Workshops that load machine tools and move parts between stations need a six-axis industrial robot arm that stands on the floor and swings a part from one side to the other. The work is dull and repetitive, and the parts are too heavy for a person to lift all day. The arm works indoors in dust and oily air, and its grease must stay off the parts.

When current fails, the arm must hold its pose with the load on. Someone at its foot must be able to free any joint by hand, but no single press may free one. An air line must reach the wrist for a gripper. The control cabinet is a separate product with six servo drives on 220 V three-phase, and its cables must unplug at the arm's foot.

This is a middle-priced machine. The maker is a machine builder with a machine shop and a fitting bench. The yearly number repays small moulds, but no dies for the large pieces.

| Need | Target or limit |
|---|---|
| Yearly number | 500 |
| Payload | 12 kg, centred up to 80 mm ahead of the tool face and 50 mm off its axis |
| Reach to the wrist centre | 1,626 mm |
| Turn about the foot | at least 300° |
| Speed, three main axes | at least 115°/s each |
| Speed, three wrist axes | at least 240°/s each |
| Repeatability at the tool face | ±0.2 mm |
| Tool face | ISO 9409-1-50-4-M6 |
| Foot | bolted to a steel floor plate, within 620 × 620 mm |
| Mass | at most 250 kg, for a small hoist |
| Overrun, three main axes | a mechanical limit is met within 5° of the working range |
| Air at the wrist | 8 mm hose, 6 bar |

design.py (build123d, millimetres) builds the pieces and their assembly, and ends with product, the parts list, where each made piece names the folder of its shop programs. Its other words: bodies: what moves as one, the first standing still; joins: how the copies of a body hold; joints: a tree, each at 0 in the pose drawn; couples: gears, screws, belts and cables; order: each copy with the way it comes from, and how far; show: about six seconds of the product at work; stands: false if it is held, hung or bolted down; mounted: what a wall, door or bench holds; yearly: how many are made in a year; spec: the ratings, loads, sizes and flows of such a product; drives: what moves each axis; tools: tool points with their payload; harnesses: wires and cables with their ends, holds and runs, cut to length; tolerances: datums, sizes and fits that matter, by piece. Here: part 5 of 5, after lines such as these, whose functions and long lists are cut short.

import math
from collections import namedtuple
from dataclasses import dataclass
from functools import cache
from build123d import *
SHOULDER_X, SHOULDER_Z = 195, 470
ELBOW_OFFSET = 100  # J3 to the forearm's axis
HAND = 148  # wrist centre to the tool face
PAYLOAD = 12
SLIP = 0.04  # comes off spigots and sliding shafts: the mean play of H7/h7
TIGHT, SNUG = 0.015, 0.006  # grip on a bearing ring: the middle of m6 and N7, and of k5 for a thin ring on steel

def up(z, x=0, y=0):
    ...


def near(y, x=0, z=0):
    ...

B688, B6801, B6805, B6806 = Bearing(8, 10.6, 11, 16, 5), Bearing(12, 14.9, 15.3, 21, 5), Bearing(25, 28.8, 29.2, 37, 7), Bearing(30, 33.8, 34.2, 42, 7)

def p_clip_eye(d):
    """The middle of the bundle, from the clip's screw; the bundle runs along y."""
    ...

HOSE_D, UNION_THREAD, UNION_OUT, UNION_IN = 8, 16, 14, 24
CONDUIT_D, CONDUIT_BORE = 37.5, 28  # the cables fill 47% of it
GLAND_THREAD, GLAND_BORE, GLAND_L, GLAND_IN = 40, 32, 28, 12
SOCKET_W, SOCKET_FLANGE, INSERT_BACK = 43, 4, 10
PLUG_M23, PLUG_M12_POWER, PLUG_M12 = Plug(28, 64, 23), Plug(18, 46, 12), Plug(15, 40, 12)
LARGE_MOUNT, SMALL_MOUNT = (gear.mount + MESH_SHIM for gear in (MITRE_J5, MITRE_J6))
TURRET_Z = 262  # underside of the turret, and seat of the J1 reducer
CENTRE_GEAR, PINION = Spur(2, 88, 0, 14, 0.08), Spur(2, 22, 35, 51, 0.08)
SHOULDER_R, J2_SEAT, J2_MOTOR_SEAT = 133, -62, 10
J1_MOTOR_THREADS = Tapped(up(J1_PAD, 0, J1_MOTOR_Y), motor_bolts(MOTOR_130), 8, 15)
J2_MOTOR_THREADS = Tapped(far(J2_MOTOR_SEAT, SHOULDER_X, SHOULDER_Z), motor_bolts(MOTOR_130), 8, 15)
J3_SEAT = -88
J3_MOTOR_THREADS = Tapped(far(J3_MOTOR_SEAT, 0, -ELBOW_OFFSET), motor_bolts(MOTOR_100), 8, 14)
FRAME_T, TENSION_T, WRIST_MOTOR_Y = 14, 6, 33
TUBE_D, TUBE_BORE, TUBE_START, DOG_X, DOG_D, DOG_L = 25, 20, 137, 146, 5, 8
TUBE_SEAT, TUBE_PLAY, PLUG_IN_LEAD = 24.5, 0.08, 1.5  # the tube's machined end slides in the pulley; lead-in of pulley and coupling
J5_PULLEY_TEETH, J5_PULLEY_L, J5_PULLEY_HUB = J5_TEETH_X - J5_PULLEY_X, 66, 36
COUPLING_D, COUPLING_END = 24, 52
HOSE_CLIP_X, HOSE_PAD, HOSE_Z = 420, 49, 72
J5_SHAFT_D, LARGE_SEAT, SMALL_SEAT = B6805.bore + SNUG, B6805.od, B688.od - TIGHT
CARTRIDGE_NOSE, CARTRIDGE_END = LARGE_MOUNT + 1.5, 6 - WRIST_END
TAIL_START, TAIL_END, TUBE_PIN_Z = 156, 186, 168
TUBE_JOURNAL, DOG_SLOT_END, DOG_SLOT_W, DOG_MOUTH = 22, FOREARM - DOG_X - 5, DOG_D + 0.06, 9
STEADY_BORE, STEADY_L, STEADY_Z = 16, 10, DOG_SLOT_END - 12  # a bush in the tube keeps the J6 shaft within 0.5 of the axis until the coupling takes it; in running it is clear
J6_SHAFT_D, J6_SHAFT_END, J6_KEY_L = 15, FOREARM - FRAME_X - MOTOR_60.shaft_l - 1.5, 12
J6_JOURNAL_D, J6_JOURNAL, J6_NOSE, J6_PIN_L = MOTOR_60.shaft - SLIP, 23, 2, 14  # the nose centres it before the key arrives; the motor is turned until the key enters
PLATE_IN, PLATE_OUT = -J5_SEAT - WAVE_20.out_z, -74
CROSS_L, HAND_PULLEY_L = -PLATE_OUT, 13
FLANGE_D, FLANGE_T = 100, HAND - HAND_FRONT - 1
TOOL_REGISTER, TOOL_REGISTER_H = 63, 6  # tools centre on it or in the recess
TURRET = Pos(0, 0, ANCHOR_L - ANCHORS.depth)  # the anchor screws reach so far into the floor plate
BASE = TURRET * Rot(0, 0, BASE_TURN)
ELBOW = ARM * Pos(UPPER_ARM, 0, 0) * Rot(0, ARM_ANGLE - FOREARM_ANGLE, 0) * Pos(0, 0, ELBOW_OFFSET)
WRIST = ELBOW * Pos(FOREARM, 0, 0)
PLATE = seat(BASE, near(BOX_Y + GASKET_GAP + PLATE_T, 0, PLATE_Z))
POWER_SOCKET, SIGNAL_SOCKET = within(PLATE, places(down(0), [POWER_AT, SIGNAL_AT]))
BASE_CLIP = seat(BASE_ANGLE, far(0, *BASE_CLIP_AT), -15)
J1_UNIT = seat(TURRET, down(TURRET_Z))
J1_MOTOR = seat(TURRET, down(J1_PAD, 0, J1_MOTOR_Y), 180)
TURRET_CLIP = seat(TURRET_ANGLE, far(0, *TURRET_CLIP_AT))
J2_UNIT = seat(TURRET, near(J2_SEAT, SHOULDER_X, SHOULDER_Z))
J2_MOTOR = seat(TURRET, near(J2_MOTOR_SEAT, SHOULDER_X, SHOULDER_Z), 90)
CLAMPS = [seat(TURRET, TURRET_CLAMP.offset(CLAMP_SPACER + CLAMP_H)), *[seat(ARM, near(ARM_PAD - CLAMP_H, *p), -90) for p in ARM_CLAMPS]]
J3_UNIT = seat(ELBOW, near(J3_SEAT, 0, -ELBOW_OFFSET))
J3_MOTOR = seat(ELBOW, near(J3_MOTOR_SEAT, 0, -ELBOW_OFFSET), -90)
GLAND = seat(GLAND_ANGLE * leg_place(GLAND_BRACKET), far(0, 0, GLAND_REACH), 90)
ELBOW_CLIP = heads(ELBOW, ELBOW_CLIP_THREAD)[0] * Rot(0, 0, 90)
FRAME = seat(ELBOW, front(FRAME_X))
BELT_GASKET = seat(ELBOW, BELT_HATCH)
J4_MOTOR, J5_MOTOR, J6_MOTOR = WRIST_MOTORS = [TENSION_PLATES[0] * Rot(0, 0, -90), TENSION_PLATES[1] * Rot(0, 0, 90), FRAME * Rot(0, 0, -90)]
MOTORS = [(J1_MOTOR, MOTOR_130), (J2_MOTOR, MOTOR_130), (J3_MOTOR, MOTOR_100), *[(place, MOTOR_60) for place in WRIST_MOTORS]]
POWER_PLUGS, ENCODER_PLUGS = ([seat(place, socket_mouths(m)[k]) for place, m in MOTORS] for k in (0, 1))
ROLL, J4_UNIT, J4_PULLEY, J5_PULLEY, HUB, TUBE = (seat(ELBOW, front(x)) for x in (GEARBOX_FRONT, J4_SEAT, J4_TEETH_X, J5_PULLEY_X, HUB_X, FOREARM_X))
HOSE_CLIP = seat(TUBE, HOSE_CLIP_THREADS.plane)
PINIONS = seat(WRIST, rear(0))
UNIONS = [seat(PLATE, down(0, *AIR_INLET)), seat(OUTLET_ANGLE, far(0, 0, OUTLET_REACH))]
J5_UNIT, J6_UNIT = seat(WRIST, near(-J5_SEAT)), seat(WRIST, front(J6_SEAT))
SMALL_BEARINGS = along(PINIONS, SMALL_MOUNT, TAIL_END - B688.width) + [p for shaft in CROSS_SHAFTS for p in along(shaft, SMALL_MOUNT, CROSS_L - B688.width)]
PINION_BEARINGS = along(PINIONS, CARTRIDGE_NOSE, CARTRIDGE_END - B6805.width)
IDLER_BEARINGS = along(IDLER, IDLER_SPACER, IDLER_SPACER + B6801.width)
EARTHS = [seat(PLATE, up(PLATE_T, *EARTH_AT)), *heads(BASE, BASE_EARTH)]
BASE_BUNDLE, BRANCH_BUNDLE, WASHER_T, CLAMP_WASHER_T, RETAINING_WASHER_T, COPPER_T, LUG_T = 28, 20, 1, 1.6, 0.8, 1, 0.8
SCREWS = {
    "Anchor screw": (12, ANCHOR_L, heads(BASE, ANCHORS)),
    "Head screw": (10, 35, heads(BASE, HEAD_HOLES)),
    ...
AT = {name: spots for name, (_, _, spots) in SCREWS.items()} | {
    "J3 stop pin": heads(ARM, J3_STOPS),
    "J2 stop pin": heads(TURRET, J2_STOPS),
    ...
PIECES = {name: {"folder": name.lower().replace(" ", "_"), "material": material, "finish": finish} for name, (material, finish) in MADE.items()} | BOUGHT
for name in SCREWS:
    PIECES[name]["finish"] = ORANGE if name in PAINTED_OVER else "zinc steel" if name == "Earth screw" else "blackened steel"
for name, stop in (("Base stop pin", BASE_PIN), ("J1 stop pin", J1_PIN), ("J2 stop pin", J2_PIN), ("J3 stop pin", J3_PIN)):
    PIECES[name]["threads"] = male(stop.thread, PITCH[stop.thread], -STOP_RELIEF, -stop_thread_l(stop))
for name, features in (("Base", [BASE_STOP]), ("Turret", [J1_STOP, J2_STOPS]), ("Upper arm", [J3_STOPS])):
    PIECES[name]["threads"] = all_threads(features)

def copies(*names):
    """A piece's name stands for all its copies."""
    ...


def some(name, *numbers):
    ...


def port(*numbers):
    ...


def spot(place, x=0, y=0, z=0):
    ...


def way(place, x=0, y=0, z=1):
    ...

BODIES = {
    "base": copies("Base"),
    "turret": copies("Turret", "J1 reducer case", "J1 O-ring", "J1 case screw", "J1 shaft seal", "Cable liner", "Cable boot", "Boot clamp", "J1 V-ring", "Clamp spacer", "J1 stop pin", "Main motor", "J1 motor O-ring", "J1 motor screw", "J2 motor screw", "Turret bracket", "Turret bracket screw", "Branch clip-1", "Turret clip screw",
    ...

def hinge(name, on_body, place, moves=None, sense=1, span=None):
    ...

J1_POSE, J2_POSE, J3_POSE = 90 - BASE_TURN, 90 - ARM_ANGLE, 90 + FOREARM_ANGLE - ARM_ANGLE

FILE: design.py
JOINTS = [
    hinge("J1", "base", J1_UNIT, "turret", -1, [-170 - J1_POSE, 170 - J1_POSE]),
    hinge("J2", "turret", J2_UNIT, "upper arm", -1, [-90 - J2_POSE, 155 - J2_POSE]),
    hinge("J3", "upper arm", J3_UNIT, "elbow", 1, [-75 - J3_POSE, 165 - J3_POSE]),
    hinge("J4", "elbow", J4_UNIT, "forearm", 1, [-180, 180]),
    hinge("J5", "forearm", J5_UNIT, "hand", 1, [-125, 125]),
    hinge("J6", "hand", J6_UNIT, "flange", 1, [-360, 360]),
    hinge("J1 input", "turret", J1_UNIT, sense=-1), hinge("J1 rotor", "turret", J1_MOTOR, sense=-1),
    hinge("J2 rotor", "turret", J2_MOTOR, sense=-1), hinge("J3 rotor", "elbow", J3_MOTOR),
    hinge("J4 input", "elbow", J4_UNIT), hinge("J4 rotor", "elbow", J4_MOTOR),
    hinge("J5 input", "forearm", J5_UNIT), hinge("J5 shaft", "forearm", PINION_BEARINGS[0]), hinge("J5 rotor", "elbow", J5_MOTOR, sense=-1),
    hinge("J6 input", "hand", J6_UNIT), hinge("second cross shaft", "hand", SMALL_BEARINGS[5]), hinge("first cross shaft", "forearm", SMALL_BEARINGS[2]), hinge("J6 shaft", "forearm", SMALL_BEARINGS[0]),
    hinge("first idler", "hand", IDLER_BEARINGS[0]), hinge("second idler", "hand", IDLER_BEARINGS[1]),
]


def couple(follows, drive, between, ratio=None, **more):
    return {"follows": follows, "drive": drive, "between": copies(*between), **({"ratio": ratio} if ratio else {}), **more}


# J4 also turns the inputs of J5 and J6, and J5 that of J6; the controller takes this out, and each train is listed alone
COUPLES = [
    couple("J1 input", "J1", ["J1 reducer input", "J1 reducer carrier"], 36.75, unit=True),
    couple("J1 rotor", "J1 input", ["J1 pinion", "Centre gear"], -CENTRE_GEAR.teeth / PINION.teeth),
    couple("J2 rotor", "J2", ["J2 reducer input", "J2 reducer carrier"], 145, unit=True),
    couple("J3 rotor", "J3", ["J3 reducer input", "J3 reducer carrier"], -126, unit=True),
    couple("J4 input", "J4", ["J4 reducer input", "J4 reducer output"], -49, unit=True),
    couple("J4 rotor", "J4 input", ["J4 motor pulley", "J4 pulley"], belt="J4 belt-1"),
    couple("J5 input", "J5", ["J5 wave generator", "J5 reducer output"], -80, unit=True),
    couple("J5 shaft", "J5 input", ["Large mitre gear"], -1),
    couple("J5 rotor", "J5 shaft", ["J5 motor pulley", "J5 pulley"], belt="J5 belt-1"),
    couple("J6 input", "J6", ["J6 wave generator", "J6 reducer output"], -50, unit=True),
    couple("second cross shaft", "J6 input", some("Small mitre gear", 3, 4), -1),
    couple("first cross shaft", "second cross shaft", ["Hand pulley"], belt="J6 belt-1"),
    couple("J6 shaft", "first cross shaft", some("Small mitre gear", 1, 2), -1),
    *(couple(idler, "second cross shaft", [*BODIES[idler], "Hand pulley-2"], belt="J6 belt-1", crossed=True) for idler in ("first idler", "second idler")),
]


def drive(joint, motor, number, rated, peak, speed, **more):
    return {"joint": joint, "by": [f"{motor} motor-{number}", f"{motor} rotor-{number}"], "rated": rated, "peak": peak, "speed": speed, "brake": True, **more}


# N m and degrees a second at the joint. At these speeds the motors run at 2800 to 3600 rpm; they are rated at 3000 and may reach 4500.
DRIVES = [
    drive("J1", "Main", 1, 490, 1225, 140), drive("J2", "Main", 2, 740, 2200, 130), drive("J3", "Elbow", 1, 320, 960, 135),
    drive("J4", "Wrist", 1, 39, 98, 270), drive("J5", "Wrist", 2, 34, 74, 270, **{"with": "J4"}), drive("J6", "Wrist", 3, 25, 56, 400, **{"with": "J4"}),
]


def pairs(kind, firsts, seconds):
    return [[a, b, kind] for a, b in zip(copies(*firsts), copies(*seconds), strict=True)]

JOINS = [
    *pairs("press", ["J1 shaft seal", "J2 shaft seal", "J3 shaft seal"], ["Turret", "Turret", "Elbow housing"]),
    *pairs("press", ["Pinion shaft seal", "Small shaft seal"], ["Pinion cartridge", "J5 pinion shaft", "J5 wave generator", "Cross sleeve"]),
    *pairs("press", ["J1 V-ring", "Cable boot", "Steady bush"], ["J1 reducer case", "Cable liner", "J5 drive tube"]),
    *pairs("clamp", ["Boot clamp"], ["Cable boot"]),
    *pairs("snap", ["Buffer", "J3 buffer"], ["Base stop pin", "J2 stop pin", "J3 stop pin"]),
    *pairs("press", ["Core plug"], 3 * ["Upper arm"]),
    *pairs("press", ["Frame dowel"], 2 * ["Elbow housing"]),
    *pairs("press", ["Stop dowel", "Clock dowel"], ["Stop block", "Stop block", "Elbow housing", "Forearm hub", "Wrist housing"]),
    *pairs("press", ["Pulley bearing inner", "Pinion bearing inner"], ["J5 pulley"] + 2 * ["J5 pinion shaft"]),
    *pairs("glue", ["Pulley bearing outer", "Pinion bearing outer-1"], ["Motor frame", "Pinion cartridge"]),  # they slide into H7 seats, with retaining compound against creep
    *pairs("glue", some("Small bearing outer", 1, 3, 5), ["J5 pinion shaft", "J5 wave generator", "Cross sleeve"]),  # anaerobic retaining compound, good to 150 C; a shoulder takes the gear's thrust
    *pairs("press", some("Small bearing outer", 2, 4, 6), ["J5 pinion shaft", "Hand", "Cross sleeve"]),
    *pairs("press", ["Small bearing inner"], 2 * ["J6 pinion shaft"] + some("Cross shaft", 1, 1, 2, 2)),  # a push fit on h6 shaft steel, with retaining compound
    *pairs("press", ["Drive pin"], 2 * ["J5 pulley"] + 2 * ["J5 pinion shaft"]),  # the fitter passes the reamer through tube and shaft together
    *pairs("press", ["Mitre pin", "Shaft pin"], ["Small mitre gear", "J6 drive shaft"]),
]


def shaft_seats(size, d, *heights):
    return [{"at": [d / 2, 0, z], "size": size} for z in heights]


def bore_seats(size, *places_on_axis):
    return [{"at": list(plane.origin), "size": size} for plane in places_on_axis]


# Seats with a grip are drawn at the middle of their bands.
TOLERANCES = {
    "Turret": {"features": bore_seats("H7", up(TURRET_Z + 4), J1_MOTOR_THREADS.plane.offset(-3), near(J2_SEAT + 10, SHOULDER_X, SHOULDER_Z), J2_MOTOR_THREADS.plane.offset(-3))},
    "Elbow housing": {"features": bore_seats("H7", near(J3_SEAT + 8, 0, -ELBOW_OFFSET), J3_MOTOR_THREADS.plane.offset(-2))},
    "J5 pinion shaft": {"features": shaft_seats("js5", J5_SHAFT_D, CARTRIDGE_NOSE + 3, CARTRIDGE_END - 3) + shaft_seats("h7", TUBE_BORE - SLIP, TAIL_START + 4)
                        + bore_seats("JS7", up(SMALL_MOUNT + 3), up(TAIL_END - 3))},
    "J5 pulley": {"features": shaft_seats("js6", B6806.bore + TIGHT, 3) + bore_seats("H8", up(J5_PULLEY_L - 4))},
    "J5 drive tube": {"features": shaft_seats("h8", TUBE_SEAT - TUBE_PLAY, DOG_SLOT_END - 2) + bore_seats("H7", up(TAIL_START + 4), up(STEADY_Z + 4))},
    "J6 drive shaft": {"features": shaft_seats("h7", J6_JOURNAL_D, J6_SHAFT_END - J6_NOSE - 2)},
    "Coupling": {"features": bore_seats("H7", up(COUPLING_END - 8))},
    "Pinion cartridge": {"features": bore_seats("H7", up(CARTRIDGE_NOSE + 3), up(CARTRIDGE_END - 3))},
    "Cross sleeve": {"features": bore_seats("JS7", up(SMALL_MOUNT + 3), up(CROSS_L - 3))},
    "Motor frame": {"features": bore_seats("H7", up(FRAME_T - 3))},
    "Hand": {"features": bore_seats("JS7", near(PLATE_OUT + 3))},
    "Tool flange": {"features": shaft_seats("h8", TOOL_REGISTER, FLANGE_T - TOOL_REGISTER_H / 2)},
}


# ---------------------------------------------------------------- order of assembly
# Screws go in with medium thread lock, the earth screws dry, and the gear rooms are filled with grease; neither is drawn
# The arm is built on a stand that leaves the base's mouth open.
def first(*names):
    return {"put": copies(*names)}


def put(names, direction, travel=60):
    return {"put": copies(*([names] if isinstance(names, str) else names)), "from": direction, "travel": travel}


def lead_in(names, *moves):
    return {"put": copies(*names), "path": [[length * c for c in direction] for direction, length in moves]}


def fit_round_tube(name):
    """The upper half of a ring of screws, then the lower."""
    ring = copies(name)
    return [lead_in(half, (way(AT[name][0]), SCREWS[name][1] + 3), (way(ELBOW, z=side), 100)) for half, side in ((ring[:8], 1), (ring[8:], -1))]


def fit(*names):
    """Small parts go in along their own axes."""
    steps = []
    for name in names:
        piece, _, number = (name, "", 1) if name in AT else name.rpartition("-")
        steps.append(put(name, way(AT[piece][int(number) - 1]), SCREWS[piece][1] + 30 if piece in SCREWS else 40))
    return steps


def group(name, *steps):
    return {"group": name, "steps": list(steps)}


def bearing(name, number):
    return [f"{name} bearing inner-{number}", f"{name} bearing outer-{number}"]


def motor_pulley_set(axis, number):
    return group(f"{axis} drive", first(f"Wrist motor-{number}", f"Wrist rotor-{number}"), put(f"Tension plate-{number}", AHEAD), *fit(f"{axis} motor screw"), put(f"{axis} motor pulley", AHEAD), *fit(f"Set screw-{number}"))


TOP, BOTTOM, NEAR, FAR = [0, 0, 1], [0, 0, -1], [0, -1, 0], [0, 1, 0]
AHEAD, BEHIND, INSIDE, OUTSIDE = way(FRAME), way(PINIONS), way(PLATE), way(PLATE, z=-1)
ORDER = [
    first("Base"), put("Base head", TOP), *fit("Head screw"), put("Base stop pin", TOP), *fit("Buffer-1"), put("J1 carrier O-ring", TOP), *fit("J1 crank O-ring"),
    *fit("Drain extension-1", *port(3)),
    group("J1 reducer", first("J1 reducer case", "J1 reducer carrier", "J1 reducer input"), put("J1 O-ring", TOP), put("Centre gear", TOP), *fit("Centre gear screw")),
    group("turret", first("Turret"), put("Cable liner", BOTTOM, 90), put("J1 shaft seal", BOTTOM, 170), put("@J1 reducer", BOTTOM, 140), *fit("J1 case screw"), put("J1 V-ring", BOTTOM), put("J1 stop pin", BOTTOM), put("J2 stop pin", NEAR),
          *fit(*port(1, 2)), put("Lifting eye", TOP), *fit("Eye screw")),
    put("@turret", TOP, 100), *fit("J1 carrier screw"),
    group("sleeve", first("Cable sleeve"), put("Sleeve O-ring", TOP, 150)), put("@sleeve", BOTTOM, 340), *fit("Sleeve screw"),
    group("boot", first("Cable boot"), put("Boot clamp", BOTTOM)), lead_in(["@boot"], (TOP, 12), (FAR, 200)),
    lead_in(["Turret bracket"], (TOP, 8), (FAR, 200)), *fit(*some("Bracket lock washer", 3, 4), "Turret bracket screw", "Branch clip-1", "Clip washer-2", "Turret clip screw", "Clip nut-2", "Blanking screw"),
    group("J1 drive", first("Main motor-1", "Main rotor-1"), put("J1 pinion", BOTTOM), put("End washer", BOTTOM), put("Pinion screw", BOTTOM)),
    put("J1 motor O-ring", TOP), put("@J1 drive", TOP, 80), *fit("J1 motor screw"),
    group("J2 reducer", first("J2 reducer case", "J2 reducer carrier"), put("J2 O-ring", FAR)), put("@J2 reducer", NEAR), *fit("J2 case screw", "Buffer-2", "Buffer-3"), put("J2 shaft seal", FAR),
    group("J2 drive", first("Main motor-2", "Main rotor-2"), put("J2 reducer input", NEAR), *fit("Input sealing ring-1", "J2 input screw")), put("@J2 drive", FAR, 130), *fit("J2 motor screw"),
    group("upper arm", first("Upper arm"), *fit("Core plug", "Tooling plug", "J3 stop pin", "J3 buffer", "J2 crank O-ring", "J3 crank O-ring")), put("@upper arm", NEAR), put("J2 thrust plate", NEAR), *fit("J2 outer screw", "J2 inner screw", *port(4)),
    group("J3 reducer", first("J3 reducer case", "J3 reducer carrier"), put("J3 O-ring", FAR)),
    group("J3 drive", first("Elbow motor", "Elbow rotor"), put("J3 reducer input", NEAR), *fit("Input sealing ring-2", "J3 input screw")),
    group("stop block", first("Stop block"), put("Stop dowel", FAR, 30)),
    group("elbow", first("Elbow housing"), put("Frame dowel", BEHIND, 30), *fit("Clock dowel-1"), put("J3 shaft seal", FAR), put("@J3 reducer", NEAR), *fit("J3 case screw"), put("@stop block", NEAR), *fit("Stop block screw", *port(6)),
          put("@J3 drive", FAR, 200), *fit("J3 motor screw")),
    put("@elbow", FAR), put("J3 thrust plate", NEAR), *fit("J3 carrier screw", *port(5)),
    put("Roll housing", AHEAD), *fit("Roll housing screw"),
    group("J4 reducer", first("J4 reducer case", "J4 reducer output", "J4 reducer input"), put("J4 pulley", BEHIND), *fit("J4 pulley screw")), put("@J4 reducer", AHEAD, 120), *fit("J4 unit screw", "Drain extension-2", *port(11, 12)),
    put("Forearm hub", AHEAD), *fit("Hub screw", "Clock dowel-2", "Zero tab-1", "Roll tab screw", "Zero tab-2", "Hub tab screw"), put("Forearm", AHEAD), *fit_round_tube("Forearm screw"),
    group("J6 pinion", first("J6 pinion shaft"), put("Small mesh shim-1", AHEAD), put("Small mitre gear-1", AHEAD), *fit("Mitre pin-1"), put(bearing("Small", 1), BEHIND, 210)),
    group("J5 pinion", first("J5 pinion shaft"), put(bearing("Pinion", 1), BEHIND, 170)),
    group("drive tube", first("J5 drive tube"), put("Steady bush", BEHIND)),
    group("wrist shafts", first("Pinion cartridge"), put("Cartridge O-ring", AHEAD, 110), put("Pinion shaft seal", AHEAD), put("@J5 pinion", AHEAD, 170),
          put("Wave spring", BEHIND), put(bearing("Pinion", 2), BEHIND), put("Large shim", BEHIND), put("Large circlip", BEHIND),
          put("Small shaft seal-1", AHEAD), put(bearing("Small", 2), BEHIND), put("Large mesh shim-1", AHEAD), *fit("Mitre key-1"), put("Large mitre gear-1", AHEAD), *fit("Set screw-4"),
          put("@J6 pinion", AHEAD, 210), put("Small shim-1", BEHIND), *fit("Small circlip-1"), put("J6 drive shaft", BEHIND), put("Shaft pin", NEAR),
          put("@drive tube", BEHIND, 520), *fit("Drive pin-3", "Drive pin-4"), put("Coupling key", NEAR)),
    group("first cross shaft", first("Cross shaft-1"), put("Small mesh shim-2", FAR), put("Small mitre gear-2", FAR), *fit("Mitre pin-2"), put(bearing("Small", 3), NEAR, 90)),
    group("J5 reducer", first("J5 reducer case", "J5 reducer output", "J5 wave generator"), put("Small shaft seal-2", FAR), put("Large mesh shim-2", FAR), *fit("Mitre key-2"), put("Large mitre gear-2", FAR), *fit("Set screw-5"), put("@first cross shaft", FAR, 90)),
    group("second cross shaft", first("Cross shaft-2"), put("Small mesh shim-3", FAR), put("Small mitre gear-3", FAR), *fit("Mitre pin-3"), put(bearing("Small", 5), NEAR, 90)),
    group("cross sleeve", first("Cross sleeve"), put("Cross sleeve O-ring", FAR), put("Small shaft seal-3", FAR), put(bearing("Small", 6), NEAR), put("@second cross shaft", FAR, 90)),
    group("J6 reducer", first("J6 reducer case", "J6 reducer output", "J6 wave generator"), put("Small mesh shim-4", BEHIND), put("Small mitre gear-4", BEHIND), *fit("Mitre pin-4")),
    group("hand", first("Hand"), put("@cross sleeve", NEAR, 80), *fit("Cross sleeve screw", *port(9, 10), "Wrist O-ring-2"), put("@J6 reducer", AHEAD), *fit("J6 unit screw"), put("Tool flange", AHEAD), *fit("Flange screw")),
    group("idler", first("Idler post"), put(bearing("Idler", 2), FAR), put(bearing("Idler", 1), FAR), put("Idler spacer", FAR)),
    group("wrist", first("Wrist housing"), put("@wrist shafts", BEHIND, 150), *fit("Cartridge screw", "Clock dowel-3", "Wrist O-ring-1"), put("@J5 reducer", NEAR, 70), *fit("J5 unit screw"), put("@hand", NEAR, 140), *fit("Hand screw"),
          put(bearing("Small", 4), NEAR), *fit("Cross key", "Hand pulley-1"), put("J6 belt", NEAR), put("Hand pulley-2", NEAR), *fit("Small shim-2", "Small shim-3", "Small circlip-2", "Small circlip-3"),
          put("@idler", NEAR), put("Idler screw", NEAR), put("Hand gasket", NEAR), put("Hand cover", NEAR), *fit("Hand cover screw")),
    put("@wrist", AHEAD, 540), *fit_round_tube("Collar screw"),
    group("cap", first("Wrist cap"), put("Cap O-ring", NEAR), *fit(*port(7, 8))), put("@cap", FAR), *fit("Wrist cap screw"),
    put("Outlet bracket", FAR), *fit("Outlet bracket screw", "Air union-2", "Union nut-2"), put("Hose clip", way(HOSE_CLIP)), *fit("Hose clip screw"),
    put("J4 belt", BEHIND), group("J5 pulley", first("J5 pulley"), *fit("Drive pin-1", "Drive pin-2")),
    group("motor frame", first("Motor frame"), put(bearing("Pulley", 1), AHEAD), *fit("Retaining washer", "Retaining screw"), put("J5 belt", AHEAD), put("@J5 pulley", AHEAD)),
    put("@motor frame", BEHIND, 80), *fit("Frame screw"),
    group("J6 drive", first("Wrist motor-3", "Wrist rotor-3"), put("Coupling", AHEAD), *fit("Set screw-3")), put("@J6 drive", BEHIND), *fit("J6 motor screw"),
    motor_pulley_set("J4", 1), put("@J4 drive", BEHIND), motor_pulley_set("J5", 2), put("@J5 drive", BEHIND),
    *fit("Tension washer", "Tension screw"), put("Belt gasket", way(BELT_GASKET)), put("Belt cover", way(BELT_GASKET)), *fit("Belt cover screw"),  # the belts are laid on and tried through the hatch
    group("gland", first("Gland bracket"), put("Conduit gland", way(GLAND)), lead_in(["Gland nut"], (way(GLAND, z=-1), GLAND_IN), (way(ELBOW), 100))),
    put("@gland", AHEAD), *fit(*some("Bracket lock washer", 5, 6), "Gland bracket screw", "Branch clip-2", "Clip washer-3", "Elbow clip screw"),
    group("connector plate", first("Connector plate"), put(["Power socket housing", "Power socket insert"], OUTSIDE), put(["Socket housing", "Socket insert"], OUTSIDE),
          *fit("Socket screw", "Air union-1", "Union nut-1", "Standoff", "Standoff screw"), put("Encoder board", INSIDE), *fit("Board screw"),
          put("Base bracket", INSIDE), *fit(*some("Bracket lock washer", 1, 2), "Base bracket screw"), put("Base clip", TOP),
          *fit("Clip washer-1", "Base clip screw", "Clip nut-1", "Earth lock washer-1", "Earth washer-1", "Earth screw-1")),
    put("Plate gasket", OUTSIDE), *fit("Earth lock washer-2", "Earth washer-2", "Earth screw-2"),
    put("@connector plate", OUTSIDE, 220), *fit("Plate screw"), put("Key mat", OUTSIDE), put("Battery cover", OUTSIDE), *fit("Battery cover screw"), put("Base cover", BOTTOM), *fit("Base cover screw"),
    put("Clamp spacer", TOP, 20), put("Clamp half-1", TOP, 20), put(some("Clamp half", 3, 5), NEAR), put("Clamp half-2", NEAR), put(some("Clamp half", 4, 6), NEAR),
    put(some("Clamp washer", 1, 2), TOP), put(some("Clamp washer", 3, 4, 5, 6), NEAR), *fit("Turret clamp screw", "Arm clamp screw"),
    *fit(*copies("Encoder plug", "Power plug", "Wrist power plug", "Anchor screw")),
]

# ---------------------------------------------------------------- wiring
# The controller stands in a cabinet of its own; its stop button cuts the drives and drops the brakes. From it come:
#   socket X1: 220 V three-phase from six servo drives (J1 and J2 7.5 A on the 40 A poles, J3 4.5 A, J4 to J6 2.8 A; three times that at peak) and earth;
#              one screened cable to each motor, its braid clamped on the socket's screen frame and in the plug's shell
#   socket X2: low voltage only, by way of the encoder board and one screened cable to each motor: 5 V 1 A and an RS-485 pair for each encoder,
#              the loop through the six thermal protectors, six 24 V brake outputs, and 24 V 3 A for the brake release keys. Each brake's line has its own fuse on the board, and the brakes have a 0 V of their own.
#              When the cabinet's supply fails, a 24 V battery pack is plugged in here instead; it feeds +24V and BRAKE_0V only.
#   Two 3.6 V lithium cells on the board keep the encoders' turn counts. An 8 mm air hose, 6 bar, runs from the base to the wrist.
MOTOR_AMPS, BRAKE_AMPS = (7.5, 7.5, 4.5, 2.8, 2.8, 2.8), (0.6, 0.6, 0.45, 0.25, 0.25, 0.25)
MOTOR_CABLES = [(1.5, 8.5), (1.5, 8.5), (0.75, 6.9), (0.5, 6.2), (0.5, 6.2), (0.5, 6.2)]  # mm2 a core, diameter
TORSION_CABLE = "robot torsion cable, for 450 degrees each way in half a metre"  # with wrapped screens and gliding tapes
POWER_PINS = {PLUG_M23: (1, 2, 6, 3), PLUG_M12_POWER: (1, 2, 3, 4)}  # U, V, W, PE; the leading earth contact is the third of an M23 insert, whose 4 and 5 stay empty
SIGNAL_PINS = [*(f"DATA{n}_{side}" for n in range(1, 7) for side in "PN"), "THERM1", "THERM7", "GND", "SCREEN"]
SUPPLY_PINS = [*(f"BRAKE{n}" for n in range(1, 7)), "BRAKE_0V", "BRAKE_0V", "+24V", "+5V", "GND"]
SUPPLY_AMPS = [*BRAKE_AMPS, *3 * [round(sum(BRAKE_AMPS), 1)], 1, 1]
CORE_COLOURS = ("white", "brown", "green", "yellow", "grey", "pink", "blue", "red", "black", "violet", "grey-pink", "red-blue", "white-green", "brown-green", "white-yellow")  # DIN 47100


def encoder_pins(n):
    return ["+5V", "GND", "VBAT", "GND", f"DATA{n}_P", f"DATA{n}_N", f"THERM{n}", f"THERM{n + 1}", f"COIL{n}", "BRAKE_0V", "SCREEN"]


def signal_cores(nets, amps):
    """The last is the screen's drain wire."""
    return [[net, str(k), str(k), "bare" if net == "SCREEN" else CORE_COLOURS[k - 1], load] for k, (net, load) in enumerate(zip(nets, amps, strict=True), 1)]


def socket_end(name, place, poles, amps):
    return {"on": f"{name} housing-1", "drawn": f"{name} insert-1", "by": f"heavy-duty {poles}", "amps": amps, "mm2": 2.5, "at": spot(place, z=-INSERT_BACK), "out": INSIDE, "fitted_in_place": True}


def plug_end(n, copy, by, place, plug):
    return {"on": copies("Main motor", "Elbow motor", "Wrist motor")[n - 1], "drawn": copy, "by": by, "at": spot(place, z=plug.length), "out": way(place), "keyed": "lead length and numbered sleeve"}


def hose_end(number, z):
    return {"on": f"Air union-{number}", "by": "fitting", "at": spot(UNIONS[number - 1], z=z), "out": way(UNIONS[number - 1], z=math.copysign(1, z))}


def hold(by, place, eye=(0, 0, 0), **more):
    return {"by": by, "at": spot(place, *eye), "along": way(place, 0, 1, 0), **more}


def via(link, *points):
    return [spot(link, *p) for p in points]


ENDS, CABLES = {}, []
for n, ((_, m), amps, brake, (mm2, d)) in enumerate(zip(MOTORS, MOTOR_AMPS, BRAKE_AMPS, MOTOR_CABLES), 1):
    ENDS[f"m{n}"] = plug_end(n, copies("Power plug", "Wrist power plug")[n - 1], "M23 6" if n <= 3 else "M12 power 4", POWER_PLUGS[n - 1], m.plugs[0])
    ENDS[f"e{n}"] = plug_end(n, f"Encoder plug-{n}", "M12 12", ENCODER_PLUGS[n - 1], m.plugs[1])
    ENDS[f"b{n}"] = {"board": "Encoder board-1", "ref": f"J{n}", "keyed": "numbered sleeve"}
    cores = [(f"U{n}", "brown", amps), (f"V{n}", "black", amps), (f"W{n}", "grey", amps), ("PE", "green-yellow", 0)]
    CABLES.append({"kind": f"4x{mm2} orange screened {TORSION_CABLE}", "d": d, "from": "x1", "to": f"m{n}",
                   "cores": [[net, str(4 * (n - 1) + k), str(POWER_PINS[m.plugs[0]][k - 1]), colour, load] for k, (net, colour, load) in enumerate(cores, 1)]})
    CABLES.append({"kind": f"10x0.14 orange screened twisted-pair {TORSION_CABLE}", "d": 5.9, "from": f"b{n}", "to": f"e{n}", "cores": signal_cores(encoder_pins(n), [0.15, 0.15, *6 * [0.05], brake, brake, 0])})

# For J1 the cables lie greased in two loose braided sleeves, in a turn round the base that winds up into the liner. They are clamped untwisted with J1 in the middle of its travel.
# If the 250 mm along the axis took all the twist, it would be 680 degrees a metre each way: the cables are bought for 900.
OUTER_TURN = [(-112, -20, 74), (-108, -105, 38), (-30, -165, 16), (70, -158, 16), (140, -95, 16), (150, -15, 24), (112, 45, 52), (50, 52, 98), (10, 26, 150), (0, 13, 200), (3, 13, 300)]
INNER_TURN = [(-95, -20, 72), (-80, -90, 42), (-20, -130, 22), (55, -122, 20), (100, -70, 32), (85, -15, 68), (35, 0, 120), (2, -8, 185), (-2, -7, 300), (-7, -25, 352)]
EARTH_LOOP = [(-75, 165, 130), (-50, 115, 140), (10, 95, 145), (65, 105, 155), (65, 140, 172), (10, 148, 176), (-35, 135, 178)]  # lets the plate and its bracket be drawn 250 clear
SHOULDER_LOOP = [(-25, -180, 358), (-5, -255, 350), (45, -305, 356), (90, -330, 385), (120, -335, 425), (120, -320, 480), (100, -280, 530), (50, -230, 575)]
ELBOW_LOOP = [(-310, -215, 835), (-328, -250, 875), (-325, -285, 930), (-300, -300, 985), (-265, -285, 1035), (-225, -245, 1080), (-200, -185, 1115), (-200, -115, 1130)]
# The P-clips stand in the order before the harness; the fitter closes them round it, that of the base before its plate goes on
HARNESSES = [
    {"name": "Arm", "after": "Earth screw-2",
     "ends": ENDS | {"x1": socket_end("Power socket", POWER_SOCKET, 28, 16), "air in": hose_end(1, -UNION_IN), "air out": hose_end(2, UNION_OUT),
                     "earth": {"on": "Earth screw-1", "by": "ring M5", "at": spot(EARTHS[0], z=WASHER_T), "out": way(PLATE, -1, 0, 0), "row": INSIDE},
                     "base earth": {"on": "Earth screw-2", "by": "ring M5", "at": spot(EARTHS[1], z=WASHER_T), "out": OUTSIDE, "row": BOTTOM}},
     "holds": {"base": hold("Base clip-1", BASE_CLIP, p_clip_eye(BASE_BUNDLE), after="@connector plate"), "turret": hold("Branch clip-1", TURRET_CLIP, p_clip_eye(BRANCH_BUNDLE)),
               "window": hold("Clamp half-1", CLAMPS[0], after="Clamp half-2"), "lower": hold("Clamp half-3", CLAMPS[1], after="Clamp half-4"), "upper": hold("Clamp half-5", CLAMPS[2], after="Clamp half-6"),
               "gland": {"by": "Conduit gland-1", "at": spot(GLAND, z=8), "along": way(GLAND)}, "elbow": hold("Branch clip-2", ELBOW_CLIP, p_clip_eye(BRANCH_BUNDLE)),
               "forearm": hold("Hose clip-1", HOSE_CLIP, (0, 0, HOSE_Z - HOSE_PAD))},
     "runs": [["x1", 165, "base"], ["air in", 235, "base"], ["x1", 95, "earth"], ["x1", 400, *via(BASE, *EARTH_LOOP), "base earth"],
              ["b1", 185, "base"], ["b2", 165, "base"], ["b3", 145, "base"], ["b4", 185, "base"], ["b5", 165, "base"], ["b6", 150, "base"],
              {"via": ["base", 1120, *via(BASE, *OUTER_TURN), "turret"], "cover": "braid"},
              ["turret", 84, "m1"], ["turret", 110, "e1"],
              ["turret", 240, *via(TURRET, (50, 28, 428), (105, 60, 465)), "m2"], ["turret", 240, *via(TURRET, (50, 30, 413), (105, 70, 435)), "e2"],
              {"via": ["base", 878, *via(BASE, *INNER_TURN), "window"], "cover": "braid"},
              {"via": ["window", 670, *via(TURRET, *SHOULDER_LOOP), "lower", 295, "upper", 650, *via(TURRET, *ELBOW_LOOP), "gland"], "cover": f"conduit {CONDUIT_BORE}"},
              {"via": ["gland", 180, *via(ELBOW, (188, 30, 102), (175, 80, 100)), "elbow"], "cover": "ties"},
              ["elbow", 150, "m3"], ["elbow", 175, "e3"], ["elbow", 135, "m4"], ["elbow", 140, "e4"], ["elbow", 190, "m6"], ["elbow", 175, "e6"],
              ["elbow", 330, *via(ELBOW, (70, 75, 50), (55, 20, 40), (55, -55, 40), (45, -80, 75)), "m5"],
              ["elbow", 315, *via(ELBOW, (65, 75, 50), (42, 20, 40), (42, -45, 40), (30, -74, 58)), "e5"],
              ["gland", 400, *via(ELBOW, (225, 60, 85), (300, 90, 72), (365, 30, 72)), "forearm", 350, *via(ELBOW, (556, 15, 66), (642, 45, 56), (707, 65, 28)), "air out"]],
     "wires": [["PE", "x1.25", "earth.1", "2.5 mm2 green-yellow"], ["PE", "x1.26", "base earth.1", "2.5 mm2 green-yellow"]],
     "cables": CABLES + [{"kind": "blue PU hose 8x5", "d": HOSE_D, "from": "air in", "to": "air out"}]},
    {"name": "Signal lead", "after": "Board screw-1",
     "ends": {"x2": socket_end("Socket", SIGNAL_SOCKET, 42, 10), "signals": {"board": "Encoder board-1", "ref": "J7"}, "supplies": {"board": "Encoder board-1", "ref": "J8"}},
     "runs": [["x2", 180, "signals"], {"via": ["x2", 110, "supplies"], "cover": "ties"}],
     "wires": [[net, f"x2.{21 + k}", f"supplies.{k}", "AWG22 " + ("red" if "+" in net else "blue" if net in ("GND", "BRAKE_0V") else "white"), amps] for k, (net, amps) in enumerate(zip(SUPPLY_PINS, SUPPLY_AMPS), 1)],
     "cables": [{"kind": "16x0.14 screened twisted-pair cable", "d": 6.9, "from": "x2", "to": "signals", "cores": signal_cores(SIGNAL_PINS, [*15 * [0.05], 0])}]},
]

product = {
    "name": "Six-axis industrial robot arm",
    "yearly": 500,
    "pieces": PIECES,
    "bodies": BODIES,
    "joins": JOINS,
    "joints": JOINTS,
    "couples": COUPLES,
    "drives": DRIVES,
    "tools": [{"on": "Tool flange-1", "at": spot(WRIST, HAND), "payload_kg": PAYLOAD}],
    "tolerances": TOLERANCES,
    "order": ORDER,
    "harnesses": HARNESSES,
    "show": [
        {"move": {"J2": 85, "J3": 15, "J5": -43, "J6": 90}, "seconds": 1.3},
        {"move": {"J2": 50, "J3": 35, "J5": -98}, "seconds": 0.8},
        {"move": {"J1": -175, "J4": 90, "J5": -45, "J6": -90}, "seconds": 1.6},
        {"move": {"J2": 90, "J3": 25, "J4": 0, "J5": -48}, "seconds": 1},
        {"move": {"J1": 0, "J2": 0, "J3": 0, "J5": 0, "J6": 0}, "seconds": 1.7},
    ],
    "stands": False,
    "mounted": copies("Base", "Anchor screw"),
    "spec": {"grams": 217000, "mates": [["Tool flange-1", "PCD 50"]]},
}
